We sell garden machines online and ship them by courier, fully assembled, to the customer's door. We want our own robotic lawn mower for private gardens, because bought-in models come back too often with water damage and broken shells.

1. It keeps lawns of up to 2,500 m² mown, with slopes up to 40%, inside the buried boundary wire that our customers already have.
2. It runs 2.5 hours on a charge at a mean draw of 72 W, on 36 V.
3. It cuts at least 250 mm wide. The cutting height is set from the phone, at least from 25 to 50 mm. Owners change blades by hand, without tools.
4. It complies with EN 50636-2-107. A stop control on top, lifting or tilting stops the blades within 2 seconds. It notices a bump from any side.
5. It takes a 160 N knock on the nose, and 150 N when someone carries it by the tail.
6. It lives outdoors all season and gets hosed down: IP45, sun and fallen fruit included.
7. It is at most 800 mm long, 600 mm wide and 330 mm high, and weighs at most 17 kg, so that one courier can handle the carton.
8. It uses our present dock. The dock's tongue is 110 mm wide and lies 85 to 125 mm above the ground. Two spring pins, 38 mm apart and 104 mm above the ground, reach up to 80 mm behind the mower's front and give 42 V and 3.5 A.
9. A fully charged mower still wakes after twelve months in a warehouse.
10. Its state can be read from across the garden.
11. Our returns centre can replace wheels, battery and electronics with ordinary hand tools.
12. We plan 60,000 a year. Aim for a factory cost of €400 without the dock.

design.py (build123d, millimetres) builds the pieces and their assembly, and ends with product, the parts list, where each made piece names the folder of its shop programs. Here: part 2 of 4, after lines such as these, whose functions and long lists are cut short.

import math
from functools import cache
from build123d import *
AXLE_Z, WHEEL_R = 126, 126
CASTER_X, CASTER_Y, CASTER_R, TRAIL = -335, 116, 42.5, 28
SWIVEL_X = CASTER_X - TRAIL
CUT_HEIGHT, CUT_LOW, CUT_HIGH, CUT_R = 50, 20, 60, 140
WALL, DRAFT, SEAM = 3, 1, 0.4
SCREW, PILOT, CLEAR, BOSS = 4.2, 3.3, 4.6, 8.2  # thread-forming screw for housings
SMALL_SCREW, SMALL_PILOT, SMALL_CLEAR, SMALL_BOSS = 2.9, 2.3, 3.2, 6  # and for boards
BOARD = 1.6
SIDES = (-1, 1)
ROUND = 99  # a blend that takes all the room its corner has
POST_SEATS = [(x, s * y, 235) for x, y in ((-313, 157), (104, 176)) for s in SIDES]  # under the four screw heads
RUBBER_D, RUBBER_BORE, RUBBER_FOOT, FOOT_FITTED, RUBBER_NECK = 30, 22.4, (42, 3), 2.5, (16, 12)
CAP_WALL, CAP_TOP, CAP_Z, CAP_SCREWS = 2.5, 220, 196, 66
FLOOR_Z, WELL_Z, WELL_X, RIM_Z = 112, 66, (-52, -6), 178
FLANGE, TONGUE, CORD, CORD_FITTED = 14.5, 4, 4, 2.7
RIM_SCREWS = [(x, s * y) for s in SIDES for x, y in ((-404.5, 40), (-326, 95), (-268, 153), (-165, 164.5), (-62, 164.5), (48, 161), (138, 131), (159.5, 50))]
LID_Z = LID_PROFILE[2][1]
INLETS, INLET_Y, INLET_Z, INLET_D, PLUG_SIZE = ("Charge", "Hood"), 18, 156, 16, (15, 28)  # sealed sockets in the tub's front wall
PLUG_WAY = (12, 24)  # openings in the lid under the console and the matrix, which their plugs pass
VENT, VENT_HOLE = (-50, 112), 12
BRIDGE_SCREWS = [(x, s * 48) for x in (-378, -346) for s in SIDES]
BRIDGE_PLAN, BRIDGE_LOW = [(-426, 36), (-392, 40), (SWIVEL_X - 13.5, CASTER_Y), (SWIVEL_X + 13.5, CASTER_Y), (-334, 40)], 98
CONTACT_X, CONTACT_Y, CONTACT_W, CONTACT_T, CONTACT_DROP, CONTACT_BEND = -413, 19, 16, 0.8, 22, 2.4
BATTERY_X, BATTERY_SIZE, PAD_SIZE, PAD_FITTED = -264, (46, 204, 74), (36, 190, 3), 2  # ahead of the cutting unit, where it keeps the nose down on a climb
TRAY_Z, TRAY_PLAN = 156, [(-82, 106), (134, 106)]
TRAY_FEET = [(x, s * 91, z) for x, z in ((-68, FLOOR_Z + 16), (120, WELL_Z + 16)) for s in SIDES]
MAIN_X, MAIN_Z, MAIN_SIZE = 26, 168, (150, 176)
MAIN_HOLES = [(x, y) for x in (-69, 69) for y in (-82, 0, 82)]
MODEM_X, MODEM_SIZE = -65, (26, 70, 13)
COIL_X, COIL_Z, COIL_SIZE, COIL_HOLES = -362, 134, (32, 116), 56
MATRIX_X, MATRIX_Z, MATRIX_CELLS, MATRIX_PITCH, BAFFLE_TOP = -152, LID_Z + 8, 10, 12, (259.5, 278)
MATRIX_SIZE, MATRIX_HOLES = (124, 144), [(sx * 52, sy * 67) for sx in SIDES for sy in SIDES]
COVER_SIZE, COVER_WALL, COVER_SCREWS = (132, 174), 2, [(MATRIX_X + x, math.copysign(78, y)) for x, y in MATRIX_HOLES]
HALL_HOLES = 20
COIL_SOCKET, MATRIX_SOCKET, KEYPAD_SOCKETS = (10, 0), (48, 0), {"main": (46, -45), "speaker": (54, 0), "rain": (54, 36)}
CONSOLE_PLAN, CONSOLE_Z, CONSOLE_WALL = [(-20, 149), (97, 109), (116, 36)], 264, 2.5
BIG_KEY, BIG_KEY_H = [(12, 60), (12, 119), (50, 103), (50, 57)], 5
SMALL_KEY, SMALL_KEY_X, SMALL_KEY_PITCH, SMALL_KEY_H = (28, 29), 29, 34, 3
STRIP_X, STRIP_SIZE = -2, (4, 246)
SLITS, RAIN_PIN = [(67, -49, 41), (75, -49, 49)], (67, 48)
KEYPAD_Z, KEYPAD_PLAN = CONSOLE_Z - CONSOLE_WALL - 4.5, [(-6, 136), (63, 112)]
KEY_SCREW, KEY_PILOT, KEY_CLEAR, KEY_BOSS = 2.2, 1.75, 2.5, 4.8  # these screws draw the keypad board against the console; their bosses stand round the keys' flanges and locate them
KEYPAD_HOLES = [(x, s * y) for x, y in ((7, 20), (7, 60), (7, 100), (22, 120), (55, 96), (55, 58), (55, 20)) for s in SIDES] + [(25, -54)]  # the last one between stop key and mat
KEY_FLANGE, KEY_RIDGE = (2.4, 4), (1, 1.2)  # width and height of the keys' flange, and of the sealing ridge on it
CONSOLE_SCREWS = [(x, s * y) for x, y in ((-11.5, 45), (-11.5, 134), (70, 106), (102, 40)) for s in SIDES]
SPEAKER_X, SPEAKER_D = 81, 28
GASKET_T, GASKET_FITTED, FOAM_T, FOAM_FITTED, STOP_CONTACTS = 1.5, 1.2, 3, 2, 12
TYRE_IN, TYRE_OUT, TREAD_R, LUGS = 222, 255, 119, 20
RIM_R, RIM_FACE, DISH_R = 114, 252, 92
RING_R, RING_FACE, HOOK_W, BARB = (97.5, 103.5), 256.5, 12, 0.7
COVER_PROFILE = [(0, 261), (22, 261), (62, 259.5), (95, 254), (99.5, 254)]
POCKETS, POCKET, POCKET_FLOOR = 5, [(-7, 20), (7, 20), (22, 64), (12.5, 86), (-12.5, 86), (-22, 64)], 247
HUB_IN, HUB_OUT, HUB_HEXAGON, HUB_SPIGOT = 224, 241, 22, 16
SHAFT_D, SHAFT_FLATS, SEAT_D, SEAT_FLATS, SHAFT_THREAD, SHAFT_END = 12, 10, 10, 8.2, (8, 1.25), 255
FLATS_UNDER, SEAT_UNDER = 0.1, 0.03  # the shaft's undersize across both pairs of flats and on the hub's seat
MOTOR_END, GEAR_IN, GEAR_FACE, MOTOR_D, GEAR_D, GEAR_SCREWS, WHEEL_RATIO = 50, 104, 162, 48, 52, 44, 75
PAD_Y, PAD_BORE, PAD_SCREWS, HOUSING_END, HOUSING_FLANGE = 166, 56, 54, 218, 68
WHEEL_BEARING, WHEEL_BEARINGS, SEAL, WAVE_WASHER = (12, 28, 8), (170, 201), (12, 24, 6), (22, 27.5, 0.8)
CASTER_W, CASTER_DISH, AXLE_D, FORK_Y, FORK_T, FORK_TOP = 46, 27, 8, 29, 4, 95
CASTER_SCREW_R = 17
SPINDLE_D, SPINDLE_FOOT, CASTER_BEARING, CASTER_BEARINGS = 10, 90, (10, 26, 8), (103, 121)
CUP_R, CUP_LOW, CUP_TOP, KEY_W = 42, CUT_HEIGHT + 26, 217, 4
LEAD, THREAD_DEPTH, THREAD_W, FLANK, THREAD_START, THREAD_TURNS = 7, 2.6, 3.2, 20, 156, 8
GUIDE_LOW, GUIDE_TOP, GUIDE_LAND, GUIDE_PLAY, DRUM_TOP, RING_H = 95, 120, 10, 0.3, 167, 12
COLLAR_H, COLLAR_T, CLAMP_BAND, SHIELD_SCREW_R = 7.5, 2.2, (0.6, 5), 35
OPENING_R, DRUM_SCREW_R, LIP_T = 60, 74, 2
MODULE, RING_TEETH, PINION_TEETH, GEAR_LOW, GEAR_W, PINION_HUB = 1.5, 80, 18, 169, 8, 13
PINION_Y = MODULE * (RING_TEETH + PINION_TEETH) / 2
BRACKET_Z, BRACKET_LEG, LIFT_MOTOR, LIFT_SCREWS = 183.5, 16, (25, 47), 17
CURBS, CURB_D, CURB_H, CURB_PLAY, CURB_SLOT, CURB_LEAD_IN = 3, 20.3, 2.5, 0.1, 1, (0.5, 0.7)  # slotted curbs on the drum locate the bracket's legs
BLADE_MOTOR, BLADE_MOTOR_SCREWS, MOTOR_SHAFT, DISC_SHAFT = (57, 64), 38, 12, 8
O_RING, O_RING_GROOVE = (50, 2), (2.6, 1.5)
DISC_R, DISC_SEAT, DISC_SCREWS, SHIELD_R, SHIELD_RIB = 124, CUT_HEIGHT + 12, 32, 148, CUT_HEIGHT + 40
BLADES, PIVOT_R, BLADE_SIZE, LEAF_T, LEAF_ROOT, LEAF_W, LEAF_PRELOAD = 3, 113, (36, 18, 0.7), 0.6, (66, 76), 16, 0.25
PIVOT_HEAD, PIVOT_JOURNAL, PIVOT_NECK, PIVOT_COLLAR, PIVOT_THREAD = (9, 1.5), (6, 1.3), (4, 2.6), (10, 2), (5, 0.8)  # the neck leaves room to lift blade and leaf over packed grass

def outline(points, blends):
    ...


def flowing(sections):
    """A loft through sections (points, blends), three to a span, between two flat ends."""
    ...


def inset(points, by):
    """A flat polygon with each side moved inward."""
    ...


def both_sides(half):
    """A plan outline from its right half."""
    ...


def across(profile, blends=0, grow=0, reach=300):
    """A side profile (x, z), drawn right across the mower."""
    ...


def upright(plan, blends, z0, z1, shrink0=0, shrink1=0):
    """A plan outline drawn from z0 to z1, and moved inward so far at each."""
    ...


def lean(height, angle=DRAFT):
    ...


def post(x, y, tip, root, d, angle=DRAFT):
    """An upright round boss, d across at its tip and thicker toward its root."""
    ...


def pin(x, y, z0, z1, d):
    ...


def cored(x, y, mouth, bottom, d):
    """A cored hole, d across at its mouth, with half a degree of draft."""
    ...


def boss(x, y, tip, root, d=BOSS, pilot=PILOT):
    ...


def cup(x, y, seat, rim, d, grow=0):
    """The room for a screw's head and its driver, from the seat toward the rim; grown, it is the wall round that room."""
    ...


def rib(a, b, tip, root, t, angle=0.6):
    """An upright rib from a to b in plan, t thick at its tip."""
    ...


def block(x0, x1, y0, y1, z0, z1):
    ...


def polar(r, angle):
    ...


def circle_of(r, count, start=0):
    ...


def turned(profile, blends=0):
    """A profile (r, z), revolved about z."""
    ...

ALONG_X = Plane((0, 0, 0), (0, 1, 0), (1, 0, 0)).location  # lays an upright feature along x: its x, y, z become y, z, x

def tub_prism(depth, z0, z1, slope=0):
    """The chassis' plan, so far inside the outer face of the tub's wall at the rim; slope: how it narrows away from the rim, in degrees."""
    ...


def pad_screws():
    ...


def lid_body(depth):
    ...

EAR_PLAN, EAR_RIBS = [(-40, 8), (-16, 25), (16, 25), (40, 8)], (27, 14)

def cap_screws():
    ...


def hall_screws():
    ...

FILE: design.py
def make_lid():
    top, under, groove = RIM_Z + WALL, LID_Z - WALL, RIM_Z + TONGUE + CORD_FITTED
    matrix_holes = [(MATRIX_X + x, y) for x, y in MATRIX_HOLES]
    with BuildPart() as room:
        add(lid_body(WALL))
        add([boss(x, y, under - 8, under + 1, SMALL_BOSS, SMALL_PILOT) for x, y in hall_screws()], mode=Mode.SUBTRACT)
        add([rib((x, -138), (x, 138), under - 8, under + 1, 1.8) for x in (-70, -30, 10)], mode=Mode.SUBTRACT)
        add([rib((BATTERY_X + s * 14, -90), (BATTERY_X + s * 14, 90), BATTERY_TOP + PAD_FITTED, under + 1, 1.8) for s in SIDES], mode=Mode.SUBTRACT)  # they hold the battery down
    with BuildPart() as lid:
        add(tub_prism(-FLANGE, RIM_Z, top))
        add(tub_prism(-4, top - 1, groove + WALL, DRAFT))
        add(lid_body(0))
        for x, y, _ in POST_SEATS:  # an ear for each post, with a spigot for its foot
            s, reach = math.copysign(1, y), EAR_PLAN[-1][0]
            add(upright([(x + reach, s * 75), (x - reach, s * 75), *((x + a, y + s * b) for a, b in EAR_PLAN)], 5, RIM_Z, top))
            add(post(x, y, top + 3, top - 1, RUBBER_BORE) - cored(x, y, top + 4, top, RUBBER_BORE - 4))
            add(pin(x, y, RIM_Z, top, 6), mode=Mode.SUBTRACT)
            add([rib((x + a * EAR_RIBS[0], y - s * EAR_RIBS[1]), (x + a * EAR_RIBS[0], s * 75), top + 12, top - 1, 2.2) for a in SIDES])
        add([post(x, y, CAP_Z, top - 0.5, BOSS) for x, y in cap_screws()])
        add([cored(x, y, CAP_Z, top, PILOT) for x, y in cap_screws()], mode=Mode.SUBTRACT)
        add([boss(x, y, MATRIX_Z, LID_Z - 1, SMALL_BOSS, SMALL_PILOT) for x, y in matrix_holes])
        add(rib((SMALL_KEY_X, -108), (SMALL_KEY_X, 108), KEYPAD_Z - BOARD, LID_Z - 1, 1.8))
        add(room.part, mode=Mode.SUBTRACT)
        add(tub_prism(-1.2, RIM_Z - 1, groove, DRAFT) - tub_prism(WALL + 1, RIM_Z - 2, groove + 1, -DRAFT), mode=Mode.SUBTRACT)
        add(tub_prism(0, RIM_Z - 1, RIM_Z + 2), mode=Mode.SUBTRACT)
        add([pin(x, y, RIM_Z - 1, top + 1, CLEAR) for x, y in RIM_SCREWS], mode=Mode.SUBTRACT)
        add([pin(x, y, under - 1, LID_Z + 1, CLEAR) for x, y in CONSOLE_SCREWS + COVER_SCREWS], mode=Mode.SUBTRACT)
        add(pin(*VENT, under - 1, LID_Z + 1, VENT_HOLE), mode=Mode.SUBTRACT)
        with BuildSketch(Plane.XY.offset(under - 1)):
            with Locations(KEYPAD_SOCKETS["main"], (MATRIX_X + MATRIX_SOCKET[0], MATRIX_SOCKET[1])):
                RectangleRounded(*PLUG_WAY, 3)
        extrude(amount=WALL + 2, mode=Mode.SUBTRACT)
    return lid.part


INLET_SEAL, INLET_FLANGE, INLET_REAR = (17, 1.5), 3, 11


def make_inlet():
    """A panel socket: a threaded body, a flange with a groove for its O-ring, and a keyed nose for the plug."""
    r, (bore, cord) = INLET_D / 2, INLET_SEAL
    groove = [(bore / 2, 0), (bore / 2, 0.8 * cord), (bore / 2 + 1.4 * cord, 0.8 * cord), (bore / 2 + 1.4 * cord, 0)]
    with BuildPart() as socket:
        add(turned([(0, -INLET_REAR), (r - 0.6, -INLET_REAR), (r, 0.6 - INLET_REAR), (r, 0), *groove, (12, 0), (12, INLET_FLANGE), (6, INLET_FLANGE), (6, INLET_FLANGE + 8), (0, INLET_FLANGE + 8)]))
    return socket.part


def make_inlet_nut():
    with BuildPart() as nut:
        with BuildSketch():
            RegularPolygon(10, 6, major_radius=False)
            Circle(INLET_D / 2, mode=Mode.SUBTRACT)
        extrude(amount=-4)
    return nut.part


def make_plug():
    d, long = PLUG_SIZE
    with BuildPart() as plug:
        add(turned([(6, 0), (d / 2, 0), (d / 2, 12), (6, 13), (6, long - 6), (4.5, long), (0, long), (0, 8), (6, 8)]))
    return plug.part


def make_vent():
    with BuildPart() as vent:
        r = VENT_HOLE / 2 - 0.1
        add(turned([(0, 5), (7, 5), (8.5, 3.5), (8.5, 0), (r, 0), (r, -WALL), (r + 0.5, -WALL), (r - 0.4, -7), (r - 1.1, -7), (r - 1.1, 2), (0, 2)]))
        add([Rot(0, 0, angle) * block(-9, 9, -1, 1, -8, -0.5) for angle in (0, 90)], mode=Mode.SUBTRACT)
    return vent.part


def make_hall_sensor():
    with BuildPart() as sensor:
        with BuildSketch():
            SlotOverall(HALL_HOLES + 9, 10)
            with GridLocations(HALL_HOLES, 0, 2, 1):
                Circle(SMALL_CLEAR / 2, mode=Mode.SUBTRACT)
        extrude(amount=-2)
        with Locations((0, 0, 2.5)):
            Box(11, 10, 9)
    return sensor.part


def make_battery():
    """Twenty 18650 cells, ten in series and two in parallel, cased with their protection board and thermistor."""
    thick, long, high = BATTERY_SIZE
    with BuildPart() as battery:
        with BuildSketch():
            RectangleRounded(thick, long, 8)
        extrude(amount=high)
        chamfer(battery.faces().filter_by(Plane.XY).edges(), 1)
        with Locations((thick / 2 + 4, 0, high - 14)):
            Box(9, 26, 12)  # keyed socket
    return battery.part


BATTERY_TOP = FLOOR_Z + WALL + BATTERY_SIZE[2]


def make_battery_pad():
    """Takes up the pack's tolerance under the lid's ribs."""
    with BuildPart() as pad:
        with BuildSketch():
            RectangleRounded(*PAD_SIZE[:2], 3)
        extrude(amount=PAD_SIZE[2])
    return pad.part


def make_modem():
    long, wide, high = MODEM_SIZE
    with BuildPart() as modem:
        with BuildSketch():
            RectangleRounded(long, wide + 22, 4)
            with GridLocations(0, wide + 12, 1, 2):
                Circle(SMALL_CLEAR / 2, mode=Mode.SUBTRACT)
        extrude(amount=2)
        with BuildSketch():
            RectangleRounded(long, wide, 3)
        extrude(amount=high)
    return modem.part


def modem_screws():
    return [(MODEM_X, s * (MODEM_SIZE[1] / 2 + 6)) for s in SIDES]


def make_board_carrier():
    """A tray over the gearmotors that carries the main board."""
    top = TRAY_Z + WALL
    with BuildPart() as tray:
        add(upright(both_sides(TRAY_PLAN), 12, TRAY_Z, top + 5, 0, lean(8)))
        add(upright(both_sides(TRAY_PLAN), 11, top, top + 6, 2.6, 2.4), mode=Mode.SUBTRACT)
        add([cup(x, y, z + WALL, top, 11, WALL) for x, y, z in TRAY_FEET])
        add([cup(x, y, z + WALL, top + 1, 11) for x, y, z in TRAY_FEET], mode=Mode.SUBTRACT)
        add([pin(x, y, z - 1, z + 4, CLEAR) for x, y, z in TRAY_FEET], mode=Mode.SUBTRACT)
        add([boss(MAIN_X + x, y, MAIN_Z, top - 1, SMALL_BOSS, SMALL_PILOT) for x, y in MAIN_HOLES])
        add([boss(x, y, MAIN_Z, top - 1, SMALL_BOSS, SMALL_PILOT) for x, y in modem_screws()])
        with BuildSketch(Plane.XY.offset(TRAY_Z - 1)):
            with Locations((12, -42), (12, 42)):
                RectangleRounded(70, 60, 10)
        extrude(amount=WALL + 2, mode=Mode.SUBTRACT)
    return tray.part


def bare_board(size, holes, clear=SMALL_CLEAR):
    with BuildPart() as board:
        with BuildSketch():
            Polygon(*size, align=None) if isinstance(size, list) else Rectangle(*size)
            with Locations(holes):
                Circle(clear / 2, mode=Mode.SUBTRACT)
        extrude(amount=BOARD)
    return board.part


def make_main_board():
    return bare_board(MAIN_SIZE, MAIN_HOLES)


def make_coil_board():
    return bare_board(COIL_SIZE, [(0, s * COIL_HOLES / 2) for s in SIDES])


def make_matrix_board():
    return bare_board(MATRIX_SIZE, MATRIX_HOLES)


def make_keypad_board():
    return bare_board(both_sides(KEYPAD_PLAN), KEYPAD_HOLES, KEY_CLEAR)

def make_baffle():
    """One cell for each lamp of the matrix, up to just under the hood."""
    half, foot = MATRIX_CELLS * MATRIX_PITCH / 2 + 1, MATRIX_Z + BOARD
    low, high = (z - foot for z in BAFFLE_TOP)
    with BuildPart() as baffle:
        add(upright(both_sides([(-half, half), (half, half)]), 0, 0, high + 1, 0, lean(high, 0.55)))
        with BuildSketch():
            with GridLocations(MATRIX_PITCH, MATRIX_PITCH, MATRIX_CELLS, MATRIX_CELLS):
                Rectangle(MATRIX_PITCH - 1.9, MATRIX_PITCH - 1.9)
        extrude(amount=high + 1, taper=-0.55, mode=Mode.SUBTRACT)
        add(across([(-half - 1, low), (half + 1, high), (half + 1, 60), (-half - 1, 60)]), mode=Mode.SUBTRACT)
        with BuildSketch():
            for x, y in MATRIX_HOLES:
                with Locations((x, y - math.copysign(1.2, y))):
                    Rectangle(10, 11)
            with Locations(MATRIX_HOLES):
                Circle(SMALL_CLEAR / 2, mode=Mode.SUBTRACT)
        extrude(amount=1.6)
    return baffle.part


def web_to_wall(x, y, plan, root):
    """Takes a screw's pull from its boss to the nearest wall, which stands on a gasket."""
    at = Vector(x, y)
    way = (Wire.make_polygon(plan).distance_to_with_closest_points(at)[1] - at).normalized()
    return rib(tuple(at + way * 3)[:2], tuple(at + way * 20)[:2], LID_Z + FOAM_T + 1, root, 1.1)


def cover_plan():
    return both_sides([(MATRIX_X + s * COVER_SIZE[0] / 2, COVER_SIZE[1] / 2) for s in SIDES])


def matrix_cover_body(depth):
    low, high = (z + 0.8 + COVER_WALL for z in BAFFLE_TOP)
    half, rise = COVER_SIZE[0] / 2 + 5, (high - low) / (MATRIX_CELLS * MATRIX_PITCH + 4)
    roof = [(MATRIX_X + s * half, (low + high) / 2 + s * half * rise - depth) for s in SIDES]
    foot = LID_Z + FOAM_FITTED - depth
    return upright(cover_plan(), 6 - depth, foot, high + 5, depth, depth + lean(high - LID_Z)) & across([*roof, (roof[1][0], LID_Z - 5), (roof[0][0], LID_Z - 5)])


def make_matrix_cover():
    """A clear box that takes the matrix into the sealed room. Its screws go in from inside the lid."""
    with BuildPart() as cover:
        add(matrix_cover_body(0))
        add(matrix_cover_body(COVER_WALL), mode=Mode.SUBTRACT)
        add([boss(x, y, LID_Z, 290) & (matrix_cover_body(COVER_WALL / 2) + pin(x, y, LID_Z, LID_Z + 5, 10)) for x, y in COVER_SCREWS])
        add([web_to_wall(x, y, cover_plan(), 290) & matrix_cover_body(COVER_WALL / 2) for x, y in COVER_SCREWS])
    return cover.part


def matrix_gasket_plans():
    return inset(cover_plan(), -1.5), inset(cover_plan(), 3.5), [6] * 4


def foam_gasket(outer, inner, blends):
    """Closed-cell EPDM, which the wall on it squeezes by a third."""
    with BuildPart() as gasket:
        add(upright(outer, blends, 0, FOAM_T))
        add(upright(inner, blends, -1, FOAM_T + 1), mode=Mode.SUBTRACT)
    return gasket.part


def make_matrix_gasket():
    return foam_gasket(*matrix_gasket_plans())


# ================================================================ console
def console_body(depth, z0):
    return upright(both_sides(CONSOLE_PLAN), [ROUND, 14, 12, 12, 14, ROUND], z0, CONSOLE_Z - depth, depth + lean(z0 - LID_Z, 3) * (1 if z0 > LID_Z else -1), depth + lean(CONSOLE_Z - LID_Z, 3))


def key_plans():
    """Stop, unlock, start, home and info: outline and height of each."""
    deep, wide = SMALL_KEY
    small = [[(SMALL_KEY_X + x, k * SMALL_KEY_PITCH + y) for x, y in both_sides([(-deep / 2, wide / 2), (deep / 2, wide / 2)])] for k in (-1, 0, 1)]
    return [([(x, -y) for x, y in BIG_KEY], BIG_KEY_H), *((plan, SMALL_KEY_H) for plan in small), (BIG_KEY, BIG_KEY_H)]


def switches(plan):
    """The middle of a key; the stop key works two contacts."""
    y = round(sum(y for _, y in plan) / len(plan))
    return [(SMALL_KEY_X, y + s * STOP_CONTACTS / 2) for s in SIDES] if plan == key_plans()[0][0] else [(SMALL_KEY_X, y)]


def make_console():
    foot, under = LID_Z + FOAM_FITTED, CONSOLE_Z - CONSOLE_WALL
    with BuildPart() as console:
        add(console_body(0, foot))
        add(console_body(CONSOLE_WALL, foot - 2), mode=Mode.SUBTRACT)
        add([boss(x, y, LID_Z, under + 0.5) for x, y in CONSOLE_SCREWS])
        add([web_to_wall(x, y, both_sides(CONSOLE_PLAN), under + 0.5) & console_body(CONSOLE_WALL / 2, foot) for x, y in CONSOLE_SCREWS])
        add([post(x, y, KEYPAD_Z, under + 0.5, KEY_BOSS) for x, y in KEYPAD_HOLES])
        add([cored(x, y, KEYPAD_Z, under + 1, KEY_PILOT) for x, y in KEYPAD_HOLES], mode=Mode.SUBTRACT)
        add(post(SPEAKER_X, 0, under - 3, under + 0.5, SPEAKER_D + 3.6) - pin(SPEAKER_X, 0, under - 4, under + 1, SPEAKER_D + 0.2))
        add([upright(plan, 7, CONSOLE_Z - 0.5, CONSOLE_Z + 1.6, -4.5, -2) for plan, height in key_plans() if height == BIG_KEY_H])
        add([upright(plan, 4, under - 1, CONSOLE_Z + 3, -0.35, -0.55) for plan, _ in key_plans()], mode=Mode.SUBTRACT)
        with BuildSketch(Plane.XY.offset(under - 0.01)):
            with Locations((STRIP_X, 0)):
                Rectangle(*(v + 0.2 for v in STRIP_SIZE))
            with Locations((SLITS[1][0], 0)):  # the speaker's opening
                SlotOverall(20, 1.8, rotation=90)
            with Locations(RAIN_PIN):
                Circle(2)
        extrude(amount=4, mode=Mode.SUBTRACT)
        with BuildSketch(Plane.XY.offset(CONSOLE_Z)):
            for x, y0, y1 in SLITS:
                with Locations((x, (y0 + y1) / 2)):
                    SlotOverall(y1 - y0, 1.8, rotation=90)
        extrude(amount=-1, mode=Mode.SUBTRACT)
    return console.part


def console_gasket_plans():
    return inset(both_sides(CONSOLE_PLAN), -1), inset(both_sides(CONSOLE_PLAN), 3.9), [ROUND, 14, 12, 12, 14, ROUND]


def make_console_gasket():
    return foam_gasket(*console_gasket_plans())


def key_caps(keys, flange):
    """Hollow silicone keys on one flange, whose ridge the board presses against the console; a plunger stands over each switch."""
    (wide, high), foot = KEY_RIDGE, KEYPAD_Z + KEY_FLANGE[1]
    with BuildPart() as mat:
        add(upright(flange, 3, KEYPAD_Z, foot))
        add(upright(flange, 3, foot, foot + high, wide / 2, wide * 0.8) - upright(flange, 2.5, foot, foot + high, wide * 1.5, wide * 1.2))
        for plan, height in keys:
            top = CONSOLE_Z + height
            add(upright(plan, 4, KEYPAD_Z + 1, top - 1, 0, 0.3) + upright(plan, 4, top - 1, top, 0.3, 1.3))
            add(upright(plan, 3, KEYPAD_Z - 1, top - 2, 1.2, 1.6), mode=Mode.SUBTRACT)
            add([post(x, y, KEYPAD_Z + 2.6, top - 1, 6) for x, y in switches(plan)])
    return mat.part


def make_stop_key():
    stop = key_plans()[0]
    return key_caps([stop], inset(stop[0], -KEY_FLANGE[0]))


def make_key_mat():
    info, end = inset(BIG_KEY, -KEY_FLANGE[0]), KEYPAD_HOLES[-1][1] + KEY_BOSS / 2 + 0.2
    return key_caps(key_plans()[1:], [(info[0][0], end), info[1], info[2], (info[2][0], end)])


def make_strip_lens():
    wide, long = STRIP_SIZE
    under = CONSOLE_Z - CONSOLE_WALL
    with BuildPart() as lens:
        add(block(-wide / 2, wide / 2, -long / 2, long / 2, under, CONSOLE_Z))
        add(block(-wide / 2 - 2, wide / 2 + 2, -long / 2 - 1, long / 2 + 1, under - 1.2, under))
    return lens.part


def make_speaker():
    with BuildPart() as speaker:
        r = SPEAKER_D / 2
        add(turned([(0, -1.5), (r - 2, -0.5), (r - 2, 0), (r, 0), (r, -3), (8, -6), (8, -9), (0, -9)]))
    return speaker.part


def make_rain_sensor():
    with BuildPart() as electrode:
        add(turned([(0, 0.8), (2.4, 0.8), (3, 0), (1.95, 0), (1.95, -8), (0, -8)]))
    return electrode.part


# ================================================================ casters
def bridge_plan(depth):
    return inset(both_sides(BRIDGE_PLAN), depth)


SWIVEL_SEAT, CONTACT_GAP = CASTER_BEARING[1] - 0.04, 2
CONTACT_PAD_TOP = FLOOR_Z - CONTACT_BEND - 0.6


def contact_pad(side):
    """Backs a contact's leg against the dock's push."""
    nose, half = BRIDGE_PLAN[0][0], CONTACT_W / 2 - 1
    plan = [(x, side * CONTACT_Y + y) for x, y in both_sides([(nose - CONTACT_GAP + 0.05, half), (nose + 1, half)])]
    return upright(plan, 0, BRIDGE_LOW, CONTACT_PAD_TOP, lean(CONTACT_PAD_TOP - BRIDGE_LOW, 0.55), 0)


def bridge_blank(stock):
    """The front axle under the tub: two bearing sockets, and the nose that carries the charging contacts. stock: what is left in the seats for boring."""
    deck, (_, outside, width), (low, high) = FLOOR_Z - WALL, CASTER_BEARING, CASTER_BEARINGS
    blends = [12, 0, 0, 12, 3, 3, 12, 0, 0, 12]
    with BuildPart() as bridge:
        add(upright(bridge_plan(0), blends, BRIDGE_LOW, FLOOR_Z, lean(FLOOR_Z - BRIDGE_LOW), 0))
        add(upright(bridge_plan(0), blends, BRIDGE_LOW - 1, deck, WALL, WALL + 0.3), mode=Mode.SUBTRACT)
        add(rib((SWIVEL_X, -CASTER_Y), (SWIVEL_X, CASTER_Y), BRIDGE_LOW + 0.5, deck + 1, 2.2))
        add([post(CONTACT_X, s * CONTACT_Y, BRIDGE_LOW + 1, deck + 1, BOSS) for s in SIDES] + [contact_pad(s) for s in SIDES])
        for s in SIDES:
            at, r, seat, draft = Pos(SWIVEL_X, s * CASTER_Y), outside / 2, SWIVEL_SEAT / 2 - stock, stock / 3
            add(at * turned([(0, BRIDGE_LOW), (r + 2.9, BRIDGE_LOW), (r + 3.1, FLOOR_Z), (r + 2.8, high + width), (0, high + width)]))
            add(at * turned([(0, BRIDGE_LOW), (r + 0.7, BRIDGE_LOW), (r + 0.6, low), (seat, low + 0.5), (seat - draft, low + width), (r - 1.2, low + width), (r - 1.3, FLOOR_Z), (r - 1.2, high),
                             (seat - draft, high), (seat, high + width - 0.5), (r + 0.4, high + width), (0, high + width)]), mode=Mode.SUBTRACT)
            add(cored(CONTACT_X, s * CONTACT_Y, FLOOR_Z, BRIDGE_LOW, PILOT), mode=Mode.SUBTRACT)
        add([pin(x, y, deck - 1, FLOOR_Z + 1, CLEAR) for x, y in BRIDGE_SCREWS], mode=Mode.SUBTRACT)
    return bridge.part


def make_caster_bridge():
    return bridge_blank(0)


def make_contact():
    """A bent strip; its screw is at the origin, and the dock's pin meets the leg that hangs in front."""
    t, reach = CONTACT_T, CONTACT_X - BRIDGE_PLAN[0][0] + CONTACT_GAP
    with BuildPart() as contact:
        with BuildSketch(Plane.XZ) as side:
            Polygon((14, 0), (14, t), (-reach - t, t), (-reach - t, -CONTACT_DROP), (-reach, -CONTACT_DROP), (-reach, 0), align=None)
            fillet(side.vertices().sort_by_distance((-reach, 0, 0))[0], CONTACT_BEND)
            fillet(side.vertices().sort_by_distance((-reach - t, t, 0))[0], CONTACT_BEND + t)
        extrude(amount=CONTACT_W / 2, both=True)
        add([pin(0, 0, -1, 2, CLEAR), pin(10, 0, -1, 2, 2.5)], mode=Mode.SUBTRACT)
    return contact.part


def fork_gap(grow=0):
    foot, crown = FORK_Y + 0.25, FORK_TOP - FORK_T
    return ALONG_X * upright([(-foot, 20), (foot, 20), (foot - 0.65, crown), (-foot + 0.65, crown)], [0, 0, 4, 4], -50, 80, -grow, -grow)


SPINDLE_SEAT, SPINDLE_PRESS = SPINDLE_D - 0.03, SPINDLE_D + 0.03


def fork_blank():
    """Around the swivel's axis; the wheel trails toward +x."""
    crown, outer = FORK_TOP - FORK_T, FORK_Y + FORK_T
    side = [(-14, FORK_TOP), (-14, 76), (TRAIL - 14, CASTER_R - 9), (TRAIL + 9, CASTER_R - 9), (TRAIL + 12, CASTER_R + 10), (22, FORK_TOP)]
    with BuildPart() as fork:
        add(across(side, [0, 6, 9, 9, 10, 0]))
        add(upright(both_sides([(-14, outer), (60, outer)]), 0, CASTER_R + 9, FORK_TOP, 0, lean(FORK_TOP - CASTER_R - 9, 0.6)) + upright(both_sides([(-14, outer), (60, outer)]), 0, 20, CASTER_R + 9, 0.3, 0), mode=Mode.INTERSECT)
        add(fork_gap(), mode=Mode.SUBTRACT)
        add(turned([(0, SPINDLE_FOOT), (8, SPINDLE_FOOT), (8.2, crown), (7.5, FORK_TOP), (7.4, CASTER_BEARINGS[0]), (0, CASTER_BEARINGS[0])]))
        add(post(0, 0, CASTER_BEARINGS[0], SPINDLE_FOOT, SPINDLE_D - 1, 0.55), mode=Mode.SUBTRACT)
        with Locations((TRAIL, 0, CASTER_R)):
            Cylinder(AXLE_D / 2, 80, rotation=(90, 0, 0), mode=Mode.SUBTRACT)
    return fork.part


def make_fork():
    with BuildPart() as fork:
        add(fork_blank())
        add(pin(0, 0, SPINDLE_FOOT, CASTER_BEARINGS[0], SPINDLE_SEAT), mode=Mode.SUBTRACT)
    return fork.part


def pin_profile(d, head, length, groove=None):
    """A headed pin that stands on z = 0, with its head (across, high) below; groove: diameter, where it starts, width."""
    r, (across_head, high) = d / 2, head
    notch = [(r, groove[1]), (groove[0] / 2, groove[1]), (groove[0] / 2, groove[1] + groove[2]), (r, groove[1] + groove[2])] if groove else []
    return [(0, -high), (across_head / 2 - 0.4, -high), (across_head / 2, -high + 0.4), (across_head / 2, 0), (r, 0), *notch, (r, length - 0.5), (r - 0.5, length), (0, length)]


SPINDLE_GRIP = CASTER_BEARINGS[1] + CASTER_BEARING[2] - SPINDLE_FOOT + 0.2
SPINDLE = (SPINDLE_D - 0.02, (14, 2.5), SPINDLE_GRIP + 4, (9, SPINDLE_GRIP, 1.15))
AXLE_GRIP = 2 * (FORK_Y + FORK_T) + 0.2
CASTER_AXLE = (AXLE_D + 0.04, (12, 2.4), AXLE_GRIP + 3.2, (7, AXLE_GRIP, 0.95))


SPINDLE_FORK = CASTER_BEARINGS[0] - SPINDLE_FOOT - 1


def make_spindle():
    """Pressed into the fork, and a sliding fit in its bearings."""
    with BuildPart() as spindle:
        add(turned(pin_profile(*SPINDLE)))
        add(pin(0, 0, 0, SPINDLE_FORK, SPINDLE_PRESS))
    return spindle.part


def make_caster_axle():
    with BuildPart() as axle:
        add(turned(pin_profile(*CASTER_AXLE)))
    return axle.part


def caster_bowl(depth):
    half, r = CASTER_W / 2, CASTER_R - depth
    face, dish = half - depth, half - 3 - depth
    return turned([(0, -depth), (r, -depth), (r - 0.2, 8), (r - 7 + depth * 0.45, face), (CASTER_DISH + depth * 0.4, face), (CASTER_DISH - 3 + depth * 0.4, dish), (0, dish)], [0, 0, 8, 3, 0, 0, 0])


CASTER_HUB, CASTER_LAND = FORK_Y - 0.7, FORK_Y - 7  # the hub's end, and where its running bore begins


def make_caster_shell():
    """Half a wheel. Two screws from each side draw the halves together."""
    seat = 7
    with BuildPart() as room:
        add(caster_bowl(WALL))
        add(post(0, 0, 0, CASTER_W, AXLE_D + 5.6, 0.6), mode=Mode.SUBTRACT)
        add([boss(x, y, 0, CASTER_W, SMALL_BOSS + 0.6, SMALL_PILOT) for x, y in circle_of(CASTER_SCREW_R, 2, 90)], mode=Mode.SUBTRACT)
        add([post(x, y, 0, CASTER_W, 10.4) for x, y in circle_of(CASTER_SCREW_R, 2)], mode=Mode.SUBTRACT)
    with BuildPart() as shell:
        add(caster_bowl(0))
        add(post(0, 0, CASTER_HUB, 15, AXLE_D + 5))
        add(room.part, mode=Mode.SUBTRACT)
        add([post(x, y, WALL, CASTER_W, 6.4) + pin(x, y, -1, seat, SMALL_CLEAR) for x, y in circle_of(CASTER_SCREW_R, 2)], mode=Mode.SUBTRACT)
        add(pin(0, 0, CASTER_LAND, CASTER_W, AXLE_D + 0.3) + post(0, 0, CASTER_LAND, -1, AXLE_D + 0.3, 0.6), mode=Mode.SUBTRACT)
    return shell.part


# ================================================================ drive wheels; z runs along the axle, from the mower's middle
def two_flats(d, flats, z0, z1):
    return pin(0, 0, z0, z1, d) & block(-d, d, -flats / 2, flats / 2, z0, z1)


def hook_window(angle, grow=0):
    return Rot(0, 0, angle) * block(RING_R[1] - 4.5 - grow, RING_R[1] + 0.1 + grow, -HOOK_W / 2 - 0.4 - grow, HOOK_W / 2 + 0.4 + grow, RIM_FACE - WALL - 1, RIM_FACE + 1)


HOOK_ANGLES = [90 + 180 / POCKETS + 360 / POCKETS * k for k in range(POCKETS)]
PEG = (0, 97, 3)  # clocks the cover


def hexagon(flats, z0, z1):
    return upright(circle_of(flats / 2 / math.cos(math.radians(30)), 6), 0, z0, z1)


def hub_outside():
    return hexagon(HUB_HEXAGON, HUB_IN, HUB_OUT - WALL) + pin(0, 0, HUB_OUT - WALL, HUB_OUT, HUB_SPIGOT)


def make_wheel_hub():
    """Moulded into the wheel. The nut clamps it against the shaft's shoulder, and its hexagon spreads the torque into the plastic."""
    with BuildPart() as hub:
        add(hub_outside())
        add(two_flats(SEAT_D + 0.06, SEAT_FLATS + 0.06, HUB_IN, HUB_OUT), mode=Mode.SUBTRACT)
    return hub.part


def make_wheel():
    web, face, boss_r = HUB_OUT - WALL, RIM_FACE - WALL, HUB_HEXAGON / 2 + 4.2
    with BuildPart() as wheel:
        add(turned([(0, HUB_IN), (boss_r, HUB_IN), (boss_r + 0.2, web), (DISH_R - 1.5, web), (DISH_R + 1.6, face), (RIM_R - 3.1, face), (RIM_R - 2.6, TYRE_IN + 1), (RIM_R, TYRE_IN + 1),
                    (RIM_R - 0.3, RIM_FACE), (DISH_R - 1, RIM_FACE), (DISH_R - 4, HUB_OUT), (0, HUB_OUT)]))
        for k in range(2 * POCKETS):
            add(Rot(0, 0, 180 / POCKETS * k) * (rib((boss_r - 1, 0), (DISH_R - 2, 0), HUB_IN + 2, web + 1, 2) + rib((DISH_R - 3, 0), (RIM_R - 2, 0), HUB_IN + 2, face + 1, 2) - post(0, 0, web + 1, RIM_FACE, 2 * DISH_R - 5, 13)))
        add(hub_outside(), mode=Mode.SUBTRACT)
        add([hook_window(angle) for angle in HOOK_ANGLES], mode=Mode.SUBTRACT)
        add(pin(PEG[0], PEG[1], face - 1, RIM_FACE + 1, PEG[2] + 0.2), mode=Mode.SUBTRACT)
    return wheel.part


TREAD_MID = (TYRE_IN + TYRE_OUT) / 2 + 6


def make_tyre():
    """A tread with a ridge, and two staggered rows of sharp lugs."""
    with BuildPart() as tyre:
        add(turned([(RING_R[1] + 0.6, RIM_FACE), (RIM_R - 0.3, RIM_FACE), (RIM_R, TYRE_IN + 1), (TREAD_R - 1.5, TYRE_IN + 1), (TREAD_R - 0.5, TREAD_MID - 2), (TREAD_R + 2.5, TREAD_MID - 1),
                    (TREAD_R + 2.5, TREAD_MID + 1), (TREAD_R - 0.5, TREAD_MID + 2), (TREAD_R - 1, TYRE_OUT - 1), (TREAD_R - 3, TYRE_OUT), (RING_R[1] + 0.6, TYRE_OUT)]))
        lug = [(-3.6, TREAD_R - 3), (3.6, TREAD_R - 3), (0.9, WHEEL_R), (-0.9, WHEEL_R)]
        outer, inner = upright(lug, 0, TREAD_MID, TYRE_OUT - 1.5, 0, 0.15), upright(lug, 0, TREAD_MID, TYRE_IN + 2, 0, 0.3)
        add([Rot(0, 0, 360 / LUGS * k) * outer for k in range(LUGS)] + [Rot(0, 0, 360 / LUGS * (k + 0.5)) * inner for k in range(LUGS)])
    return tyre.part


def cover_body(depth):
    """The dished cover with its five pockets, so far under its face."""
    dish = turned([*((r, z - depth) for r, z in COVER_PROFILE[:-1]), (105, COVER_PROFILE[-1][1] - depth), (105, 235), (0, 235)])
    pocket = upright(POCKET, 2.5, POCKET_FLOOR - depth, 262, 4.2 - depth * 0.75, -0.3 - depth * 1.05)
    return dish.cut(*(Rot(0, 0, 360 / POCKETS * k) * pocket for k in range(POCKETS)))


def make_wheel_cover():
    wall = COVER_PROFILE[-1][1] - RIM_FACE
    with BuildPart() as cover:
        add(cover_body(0) & pin(0, 0, 230, 270, 2 * COVER_PROFILE[-1][0]))
        add(cover_body(wall) + pin(0, 0, 229, 236, 220), mode=Mode.SUBTRACT)
        add(pin(PEG[0], PEG[1], RIM_FACE - 2.5, RIM_FACE + 1, PEG[2]))
    return cover.part


def make_cover_ring():
    """Traps the cover's edge, and snaps into the wheel with five hooks."""
    (inner, outer), lip, catch = RING_R, COVER_PROFILE[-1][1], RIM_FACE - WALL - 0.1
    with BuildPart() as ring:
        add(turned([(inner, lip), (outer - 3.2, lip), (outer - 3.2, RIM_FACE), (outer, RIM_FACE), (outer - 0.1, RING_FACE), (inner + 0.1, RING_FACE)], [0, 0, 0, 0, 1.5, 1.5]))
        hook = [(outer - 1.6, RIM_FACE + 1), (outer - 1.45, catch - 2.8), (outer - 0.6, catch - 2.8), (outer + BARB, catch - 0.4), (outer + BARB, catch), (outer + 0.05, catch), (outer, RIM_FACE), (outer - 0.5, RIM_FACE + 1)]
        arm = turned(hook) & block(0, 110, -HOOK_W / 2, HOOK_W / 2, 240, 260)
        add([Rot(0, 0, angle) * arm for angle in HOOK_ANGLES])
    return ring.part


SHAFT_IN, SEAT_END = GEAR_FACE - 10, HUB_OUT - 0.6
SHAFT_COLLAR = (WHEEL_BEARINGS[0] + WHEEL_BEARING[2], WHEEL_BEARINGS[1])


def shaft_profile(stock, thread):
    """stock: what is left on the seats for grinding."""
    r, seat, (a, b) = (SHAFT_D + 0.01 + stock) / 2, (SEAT_D - SEAT_UNDER + stock) / 2, SHAFT_COLLAR
    neck = (SHAFT_THREAD[0] - 0.65 * SHAFT_THREAD[1]) / 2  # what the thread is rolled from
    return [(0, SHAFT_IN), (r - 0.6, SHAFT_IN), (r, SHAFT_IN + 0.6), (r, a), (7.5, a), (7.5, b), (r, b), (r, HUB_IN), (seat, HUB_IN), (seat, SEAT_END), (neck, SEAT_END),
            (neck, HUB_OUT + 0.5), (thread / 2, HUB_OUT + 1), (thread / 2, SHAFT_END - 0.7), (thread / 2 - 0.7, SHAFT_END), (0, SHAFT_END)]


def make_wheel_shaft():
    """Two flats at each end: one pair sits in the gearbox's carrier, the other drives the wheel's hub."""
    with BuildPart() as shaft:
        add(turned(shaft_profile(0, SHAFT_THREAD[0])))
        for flats, z0, z1 in ((SHAFT_FLATS - FLATS_UNDER, SHAFT_IN - 1, GEAR_FACE + 1), (SEAT_FLATS - FLATS_UNDER, HUB_IN, HUB_OUT)):
            add([block(-8, 8, s * flats / 2, s * 8, z0, z1) for s in SIDES], mode=Mode.SUBTRACT)
    return shaft.part


def housing_bore(stock=0):
    """The seats of the two bearings, H7 so that their outer rings can slide, and of the seal; with stock, as cast."""
    r, seal, shoulder = WHEEL_BEARING[1] / 2 + 0.01, SEAL[1] / 2 - 0.02, WHEEL_BEARINGS[1] + WHEEL_BEARING[2]
    if stock:
        return turned([(0, GEAR_FACE - 1), (r - 0.3, GEAR_FACE - 1), (r - 1.2, shoulder - 0.5), (seal - 0.4, shoulder - 0.5), (seal - 0.7, HOUSING_END + 1), (0, HOUSING_END + 1)])
    return turned([(0, GEAR_FACE), (r + 0.6, GEAR_FACE), (r, GEAR_FACE + 0.6), (r, shoulder), (seal, shoulder), (seal, HOUSING_END), (0, HOUSING_END)])


def housing_blank(stock):
    top = PAD_Y + 4
    with BuildPart() as housing:
        add(upright(both_sides([(-HOUSING_FLANGE / 2, HOUSING_FLANGE / 2), (HOUSING_FLANGE / 2, HOUSING_FLANGE / 2)]), 9, PAD_Y, top, 0, 0.15))
        add(turned([(0, GEAR_FACE), (PAD_BORE / 2 - 0.3, GEAR_FACE), (PAD_BORE / 2 - 0.1, PAD_Y), (17.8, PAD_Y + 1), (16.8, HOUSING_END), (0, HOUSING_END)]))
        gusset = Solid.make_loft([outline([(15, -t, z), (r, -t, z), (r, t, z), (15, t, z)], [0] * 4) for r, t, z in ((31, 1.6, top - 0.5), (16, 1, HOUSING_END - 12))], ruled=True)
        add([Rot(0, 0, 90 * k + 22) * gusset for k in range(4)])
        add([post(x, y, PAD_Y + 0.5, top + 1, 7.8, 3) + post(x, y, PAD_Y + 0.6, GEAR_FACE - 1, 4.4, 2) for x, y in circle_of(GEAR_SCREWS / 2, 4, 67)], mode=Mode.SUBTRACT)
        add([post(x, y, PAD_Y - 0.1, top + 1, CLEAR - 0.1, 2) for x, y in pad_screws()], mode=Mode.SUBTRACT)
        add(housing_bore(stock), mode=Mode.SUBTRACT)
    return housing.part


def make_axle_housing():
    return housing_blank(0)


def make_motor_gasket():
    with BuildPart() as gasket:
        with BuildSketch():
            Circle(PAD_BORE / 2 + 4.5)
            Circle(PAD_BORE / 2, mode=Mode.SUBTRACT)
        extrude(amount=GASKET_T)
    return gasket.part


def make_shaft_seal():
    bore, outside, width = SEAL
    with BuildPart() as seal:
        add(turned([(bore / 2, 0), (outside / 2, 0), (outside / 2, width), (outside / 2 - 2, width), (outside / 2 - 2, 1.5), (bore / 2 + 1.5, 1.5), (bore / 2 + 1.5, width - 1), (bore / 2, width - 1)]))
    return seal.part


def make_wheel_stator():
    r = MOTOR_D / 2
    with BuildPart() as stator:
        add(turned([(0, MOTOR_END), (r - 1, MOTOR_END), (r, MOTOR_END + 1), (r, GEAR_IN), (2.53, GEAR_IN), (2.53, GEAR_IN - 6), (12.5, GEAR_IN - 6), (12.5, MOTOR_END + 10),
                    (2.53, MOTOR_END + 10), (2.53, MOTOR_END + 4), (0, MOTOR_END + 4)]))
        add(block(-9, 9, -14, -6, MOTOR_END - 6, MOTOR_END))  # keyed socket for phases and Hall sensors
    return stator.part


def make_wheel_rotor():
    with BuildPart() as rotor:
        add(turned([(0, MOTOR_END + 4.1), (2.5, MOTOR_END + 4.1), (2.5, MOTOR_END + 10.1), (12, MOTOR_END + 10.1), (12, GEAR_IN - 6.1), (2.5, GEAR_IN - 6.1),
                    (2.5, GEAR_IN + 2), (5, GEAR_IN + 2), (5, GEAR_IN + 12), (0, GEAR_IN + 12)]))
    return rotor.part


def make_gear_case():
    r, pilot, end = GEAR_D / 2, WHEEL_BEARING[1] / 2 - 0.05, WHEEL_BEARINGS[0] - WAVE_WASHER[2]
    with BuildPart() as case:
        add(turned([(6, GEAR_IN), (r - 1, GEAR_IN), (r, GEAR_IN + 1), (r, GEAR_FACE), (pilot, GEAR_FACE), (pilot, end), (10.05, end), (10.05, GEAR_FACE - 14),
                    (21, GEAR_FACE - 14), (21, GEAR_IN + 1.9), (6, GEAR_IN + 1.9)]))
        add([pin(x, y, GEAR_FACE, GEAR_FACE - 10, 4) for x, y in circle_of(GEAR_SCREWS / 2, 4, 67)], mode=Mode.SUBTRACT)
    return case.part


def make_gear_carrier():
    with BuildPart() as carrier:
        add(turned([(5.5, GEAR_IN + 2), (20.5, GEAR_IN + 2), (20.5, GEAR_FACE - 14.1), (10, GEAR_FACE - 14.1), (10, GEAR_FACE), (0, GEAR_FACE), (0, GEAR_IN + 13), (5.5, GEAR_IN + 13)]))
        add(two_flats(SHAFT_D + 0.04, SHAFT_FLATS + 0.05, SHAFT_IN - 1, GEAR_FACE), mode=Mode.SUBTRACT)
    return carrier.part


# ================================================================ cutting unit, around the disc's axis
def thread_piece(start, sweep, z, root, crest, width):
    """A length of right-handed thread from the angle start, at height z there; width is taken at half depth."""
    middle, slope, sections = CUP_R + THREAD_DEPTH / 2, math.tan(math.radians(FLANK)), []
    count = 3 * math.ceil(sweep / 30)
    for k in range(count + 1):
        angle, height = start + sweep * k / count, z + LEAD * sweep * k / count / 360
        half = lambda r: width / 2 + math.copysign(slope, root - crest) * (r - middle)
        sections.append(([(*polar(r, angle), height + s * half(r)) for r, s in ((root, -1), (crest, -1), (crest, 1), (root, 1))], [0] * 4))
    return flowing(sections)


CUP_COLLAR = GUIDE_TOP + CUT_HEIGHT - CUT_LOW
CUP_GATE_R, CUP_GATE_RELIEF = 31, 6  # the cup's gate, and the hole in the shield that clears it


def shield_screws():
    return circle_of(SHIELD_SCREW_R, 4, 45)

def make_motor_cup():
    """Carries the blade motor. Its thread fades out at the mould's parting, where two keys keep it from turning."""
    crest = CUP_R + THREAD_DEPTH
    with BuildPart() as cup_:
        add(Rot(0, 0, 90) * turned([(0, CUP_LOW), (CUP_R - 0.6, CUP_LOW), (CUP_R, CUP_LOW + 0.6), (CUP_R, CUP_COLLAR), (crest, CUP_COLLAR), (crest, CUP_COLLAR + 2), (CUP_R, CUP_COLLAR + 2.2), (CUP_R - 0.1, CUP_TOP), (0, CUP_TOP)]))
        half_turn = thread_piece(-80, 160, THREAD_START + LEAD * -80 / 360, CUP_R - 0.6, crest, THREAD_W) & upright([(0, -41.3), (60, -39.5), (60, 39.5), (0, 41.3)], 0, 100, 250)
        add([Pos(0, 0, LEAD * k / 2) * Rot(0, 0, 180 * k) * half_turn for k in range(1, 2 * THREAD_TURNS + 1)])
        add(block(-KEY_W / 2, KEY_W / 2, -crest + 0.2, crest - 0.2, CUP_LOW + COLLAR_H + 1, CUP_COLLAR + 1))
        add(post(0, 0, CUP_LOW + WALL, CUP_TOP + 1, 2 * (CUP_R - 3.4), 0.55), mode=Mode.SUBTRACT)
        add([post(x, y, CUP_LOW + 14, CUP_LOW + 1, BOSS) for x, y in shield_screws()])
        add([cored(x, y, CUP_LOW, CUP_LOW + 11.5, PILOT) for x, y in shield_screws()], mode=Mode.SUBTRACT)
        add(Pos(0, 0, CUP_LOW + WALL - O_RING_GROOVE[1]) * plain_ring(O_RING[0], O_RING[0] + 2 * O_RING_GROOVE[0], WALL), mode=Mode.SUBTRACT)
        add([pin(0, 0, CUP_LOW - 1, CUP_LOW + 4, 25.2), *(pin(x, y, CUP_LOW - 1, CUP_LOW + 4, 4.5) for x, y in circle_of(BLADE_MOTOR_SCREWS / 2, 4, 45))], mode=Mode.SUBTRACT)
    return cup_.part


def curb():
    """A slot along x for a leg of the bracket, with the leg's draft and a lead-in."""
    flare, deep = CURB_LEAD_IN
    with BuildPart() as curb_:
        add(post(0, 0, CURB_H, 0, CURB_D))
        for z, wider in ((0, 0), (CURB_H - deep, lean(CURB_H - deep)), (CURB_H, flare)):
            with BuildSketch(Plane.XY.offset(z)):
                SlotCenterToCenter(CURB_SLOT, BRACKET_LEG + 2 * (CURB_PLAY + wider))
        loft(ruled=True, mode=Mode.SUBTRACT)
    return curb_.part


def make_guide_drum():
    """Its land is the cup's lower guide, and the bracket is the upper one; both are tuned to the cup when the moulds are tried.
    Three curbs, slotted toward the axis, centre the bracket however each piece shrinks. The fourth leg only stands on its lug."""
    flange, bore, wide = FLOOR_Z + WALL + LIP_T, CUP_R + GUIDE_PLAY, CUP_R + THREAD_DEPTH + 0.6
    with BuildPart() as drum:
        add(turned([(bore + 0.3, GUIDE_LOW), (bore + 3, GUIDE_LOW), (bore + 3.4, flange), (OPENING_R + 6, flange), (OPENING_R + 6, GUIDE_TOP), (wide + 3.6, GUIDE_TOP),
                    (wide + 3.1, DRUM_TOP), (wide + 0.5, DRUM_TOP), (wide, GUIDE_TOP), (bore, GUIDE_TOP), (bore, GUIDE_TOP - GUIDE_LAND)]))
        with BuildSketch(Plane.XY.offset(flange)):
            with PolarLocations(DRUM_SCREW_R - 6, 4, 45):
                SlotCenterToCenter(12, 21)
            with PolarLocations(DRUM_SCREW_R, 4, 45):
                Circle(CLEAR / 2, mode=Mode.SUBTRACT)
        extrude(amount=GUIDE_TOP - flange)
        gusset = rib((wide + 2, 0), (DRUM_SCREW_R - 9, 0), GUIDE_TOP + 22, GUIDE_TOP - 1, 2) & across([(wide, GUIDE_TOP - 1), (DRUM_SCREW_R - 9.5, GUIDE_TOP - 1), (DRUM_SCREW_R - 9.5, GUIDE_TOP + 2), (wide, GUIDE_TOP + 22)])
        add([Rot(0, 0, 45 + 90 * k) * gusset for k in range(4)])
        add([Rot(0, 0, 45 + 90 * k) * Pos(DRUM_SCREW_R, 0, GUIDE_TOP) * curb() for k in range(CURBS)])
        slot = [(-KEY_W / 2 - 0.15, GUIDE_TOP + 1), (-KEY_W / 2 - 0.15, flange), (-KEY_W / 2 - 0.45, GUIDE_LOW - 1), (KEY_W / 2 + 0.45, GUIDE_LOW - 1), (KEY_W / 2 + 0.15, flange), (KEY_W / 2 + 0.15, GUIDE_TOP + 1)]
        add(across(slot, reach=wide - 0.2) + (across(slot, reach=wide + 2) & block(-9, 9, -60, 60, 0, flange)), mode=Mode.SUBTRACT)
    return drum.part


def gear_face(teeth, phase=0, backlash=0.3):
    """Involute teeth of 20 degrees; one stands at the angle phase."""
    pitch = MODULE * teeth / 2
    base, tip, root = pitch * math.cos(math.radians(20)), pitch + MODULE, pitch - 1.25 * MODULE
    involute = lambda r: math.tan(a := math.acos(min(base / r, 1))) - a
    half = lambda r: math.degrees((math.pi * MODULE / 2 - backlash / 2) / 2 / pitch + involute(pitch) - involute(r))
    radii, edges = [max(base, root), (max(base, root) + tip) / 2, tip], []
    for k in range(teeth):
        at = phase + 360 * k / teeth
        up, down = [polar(r, at - half(r)) for r in radii], [polar(r, at + half(r)) for r in radii[::-1]]
        before, after, following = polar(root, at - half(radii[0])), polar(root, at + half(radii[0])), polar(root, at + 360 / teeth - half(radii[0]))
        edges += [Edge.make_three_point_arc(*up), Edge.make_line(up[-1], down[0]), Edge.make_three_point_arc(*down), Edge.make_line(after, following)]
        if base > root:
            edges += [Edge.make_line(before, up[0]), Edge.make_line(down[-1], after)]
    return Face(Wire(edges))


LUG_SWEEP = 70
RING_BORE = CUP_R + THREAD_DEPTH + 0.25
RING_GATE_R, RING_GATE_D = 52, 3  # a pip on the web takes the gate, clear of the thrust faces


def ring_lugs():
    """Start angle and height of the three lengths of thread in the ring; each lies in the middle of the cup's groove."""
    groove = THREAD_START + LEAD / 2
    heights = [(angle, groove + LEAD * angle / 360) for angle in (-LUG_SWEEP / 2 + 120 * k for k in range(3))]
    return [(angle, z + LEAD * math.ceil((DRUM_TOP + 2.3 - z) / LEAD)) for angle, z in heights]


def make_height_ring():
    """A spur gear that is the nut of the cup's thread. Thread, skirt and both thrust faces are greased for life with PTFE grease when it is fitted."""
    web, skirt, rim = GEAR_LOW + 2.5, CUP_R + THREAD_DEPTH + 4.05, MODULE * RING_TEETH / 2 - 4.4
    top = DRUM_TOP + RING_H
    with BuildPart() as ring:
        with BuildSketch(Plane.XY.offset(GEAR_LOW)):
            add(gear_face(RING_TEETH, 90))
            Circle(rim + 0.2, mode=Mode.SUBTRACT)
        extrude(amount=GEAR_W)
        add(turned([(RING_BORE, DRUM_TOP), (skirt - 1.4, DRUM_TOP), (skirt - 1.3, web - 1), (skirt, web - 1), (skirt, DRUM_TOP - 3), (skirt + 1.8, DRUM_TOP - 3), (skirt + 2, web),
                    (rim + 0.5, web), (rim + 0.5, web + 2.6), (RING_BORE + 2.6, web + 2.6), (RING_BORE + 2.5, top), (RING_BORE, top)]))
        add([thread_piece(angle, LUG_SWEEP, z, RING_BORE + 0.3, CUP_R + 0.3, LEAD - THREAD_W - 0.5) for angle, z in ring_lugs()])
        add(post(RING_GATE_R, 0, top, web + 1, RING_GATE_D))
    return ring.part


def make_pinion():
    with BuildPart() as pinion:
        with BuildSketch(Plane.XY.offset(GEAR_LOW)):
            add(gear_face(PINION_TEETH, -90 + 180 / PINION_TEETH))
        extrude(amount=GEAR_W)
        add(turned([(4.3, GEAR_LOW + GEAR_W + 1), (4.5, GEAR_LOW + 3), (9.2, GEAR_LOW + 3), (9.4, GEAR_LOW + GEAR_W + 1)]), mode=Mode.SUBTRACT)
        add(post(0, 0, GEAR_LOW + PINION_HUB, GEAR_LOW + GEAR_W - 1, 8.4, 0.6))
        add(lift_shaft(GEAR_LOW - 1, GEAR_LOW + PINION_HUB + 1, -0.08), mode=Mode.SUBTRACT)
    return pinion.part


def lift_shaft(z0, z1, grow=0):
    """A 4 mm shaft with a flat."""
    return pin(0, 0, z0, z1, 4 + grow) - block(1.5 + grow / 2, 3, -3, 3, z0, z1)


def bracket_legs(grow):
    return [cup(x, y, GUIDE_TOP + WALL, BRACKET_Z + WALL + 1 - grow / 3, BRACKET_LEG - 2 * WALL, grow) for x, y in circle_of(DRUM_SCREW_R, 4, 45)]


def make_height_bracket():
    """Holds the ring down on the drum, guides the cup by the crests of its thread, and carries the height motor."""
    top, bore = BRACKET_Z + WALL, CUP_R + THREAD_DEPTH + GUIDE_PLAY
    with BuildPart() as bracket:
        with BuildSketch(Plane.XY.offset(BRACKET_Z)):
            RectangleRounded(128, 128, 12)
            with Locations((0, PINION_Y - 10)):
                SlotCenterToCenter(20, 34, rotation=90)
        extrude(amount=WALL)
        add(post(0, 0, DRUM_TOP + RING_H + 0.3, top, 2 * bore + 6))
        add(bracket_legs(WALL))
        add([*bracket_legs(0), post(0, 0, DRUM_TOP + RING_H, top + 1, 2 * bore)], mode=Mode.SUBTRACT)
        add([pin(x, y, GUIDE_TOP - 1, GUIDE_TOP + 4, CLEAR) for x, y in circle_of(DRUM_SCREW_R, 4, 45)], mode=Mode.SUBTRACT)
        add([pin(x, PINION_Y, BRACKET_Z - 1, top + 1, d) for x, d in ((0, 7.1), (-LIFT_SCREWS / 2, 3.4), (LIFT_SCREWS / 2, 3.4))], mode=Mode.SUBTRACT)
    return bracket.part


def make_lift_motor():
    (d, long), face = LIFT_MOTOR, BRACKET_Z + WALL
    with BuildPart() as motor:
        add(turned([(2.03, face - 2.5), (3.5, face - 2.5), (3.5, face), (d / 2, face), (d / 2, face + 19), (d / 2 - 0.4, face + 19), (d / 2 - 0.4, face + long), (0, face + long),
                    (0, face + 12), (4.1, face + 12), (4.1, face + 7.9), (2.03, face + 7.9)]))
        add([pin(s * LIFT_SCREWS / 2, 0, face, face + 7, 3) for s in SIDES], mode=Mode.SUBTRACT)
        add(block(d / 2 - 2, d / 2 + 5, -6, 6, face + long - 12, face + long - 6))  # keyed socket
    return motor.part


def make_lift_output():
    face = BRACKET_Z + WALL
    with BuildPart() as shaft:
        add([lift_shaft(GEAR_LOW - 2, GEAR_LOW + PINION_HUB), pin(0, 0, GEAR_LOW + PINION_HUB, face + 8, 4), pin(0, 0, face + 8, face + 11.9, 8)])
        add(Pos(0, 0, GEAR_LOW - 0.64) * plain_ring(3.2, 5, 0.64), mode=Mode.SUBTRACT)  # groove for a DIN 6799 clip
    return shaft.part


def make_blade_stator():
    (d, long), face, bore = BLADE_MOTOR, CUP_LOW + WALL, MOTOR_SHAFT / 2 + 0.03
    with BuildPart() as stator:
        add(turned([(bore, CUP_LOW), (12.5, CUP_LOW), (12.5, face), (d / 2, face), (d / 2, face + long - 1), (d / 2 - 1, face + long), (0, face + long), (0, face + long - 4),
                    (bore, face + long - 4), (bore, face + long - 12), (15.5, face + long - 12), (15.5, face + 10), (bore, face + 10)]))
        add([pin(x, y, face, face + 9, 4) for x, y in circle_of(BLADE_MOTOR_SCREWS / 2, 4, 45)], mode=Mode.SUBTRACT)
        add(block(-18, -8, -10, 10, face + long, face + long + 7))  # keyed socket
    return stator.part


HUB_TOP, HUB_LOW = CUP_LOW - 2, DISC_SEAT - WALL


def disc_shaft(z0, z1, grow=0):
    """An 8 mm shaft with a flat."""
    return pin(0, 0, z0, z1, DISC_SHAFT + grow) - block(3 + grow / 2, 6, -6, 6, z0, z1)


def make_blade_rotor():
    """The shaft steps down from 12 to 8, and the hub is clamped against that shoulder."""
    long, face = BLADE_MOTOR[1], CUP_LOW + WALL
    with BuildPart() as rotor:
        add([disc_shaft(HUB_LOW + 0.5, HUB_TOP), pin(0, 0, HUB_TOP, face + long - 4.1, MOTOR_SHAFT), pin(0, 0, face + 10.1, face + long - 12.1, 30)])
        add(pin(0, 0, HUB_LOW, HUB_LOW + 12, 4), mode=Mode.SUBTRACT)
    return rotor.part


def hub_bore():
    """The outline of the motor shaft with its flat, with play."""
    r = DISC_SHAFT / 2 + 0.03
    start = math.degrees(math.acos((r - 1) / r))
    return [polar(r, start + (360 - 2 * start) * k / 24) for k in range(25)]


def hub_blank():
    with BuildPart() as hub:
        add(turned([(0, HUB_LOW), (7.9, HUB_LOW), (8, DISC_SEAT), (22, DISC_SEAT), (21.8, DISC_SEAT + 6), (8.2, DISC_SEAT + 6), (8, HUB_TOP), (0, HUB_TOP)], [0, 0, 0, 0, 0.8, 1, 0, 0]))
        add(upright(hub_bore(), 0, HUB_LOW, HUB_TOP, 0.12, 0.12 + lean(HUB_TOP - HUB_LOW)), mode=Mode.SUBTRACT)
    return hub.part


def make_disc_hub():
    with BuildPart() as hub:
        add(hub_blank())
        add(disc_shaft(HUB_LOW, HUB_TOP, 0.06), mode=Mode.SUBTRACT)
        add([pin(x, y, DISC_SEAT, DISC_SEAT + 6, 4) for x, y in circle_of(DISC_SCREWS / 2, BLADES, 60)], mode=Mode.SUBTRACT)
    return hub.part


JOURNAL_LOW = CUT_HEIGHT - 0.1
NECK_LOW = JOURNAL_LOW + PIVOT_JOURNAL[1]
DISC_FACE, LEAF_TOP, PIVOT_GRIP = NECK_LOW + PIVOT_NECK[1], NECK_LOW - LEAF_PRELOAD + LEAF_T, 5


def disc_body(depth):
    """All that lies under the disc's lower face, raised by depth."""
    return turned([(0, HUB_LOW + depth), (26, HUB_LOW + depth), (60, DISC_FACE + depth), (DISC_R + 5, DISC_FACE + depth), (DISC_R + 5, 30), (0, 30)], [0, 4, 4, 0, 0, 0])
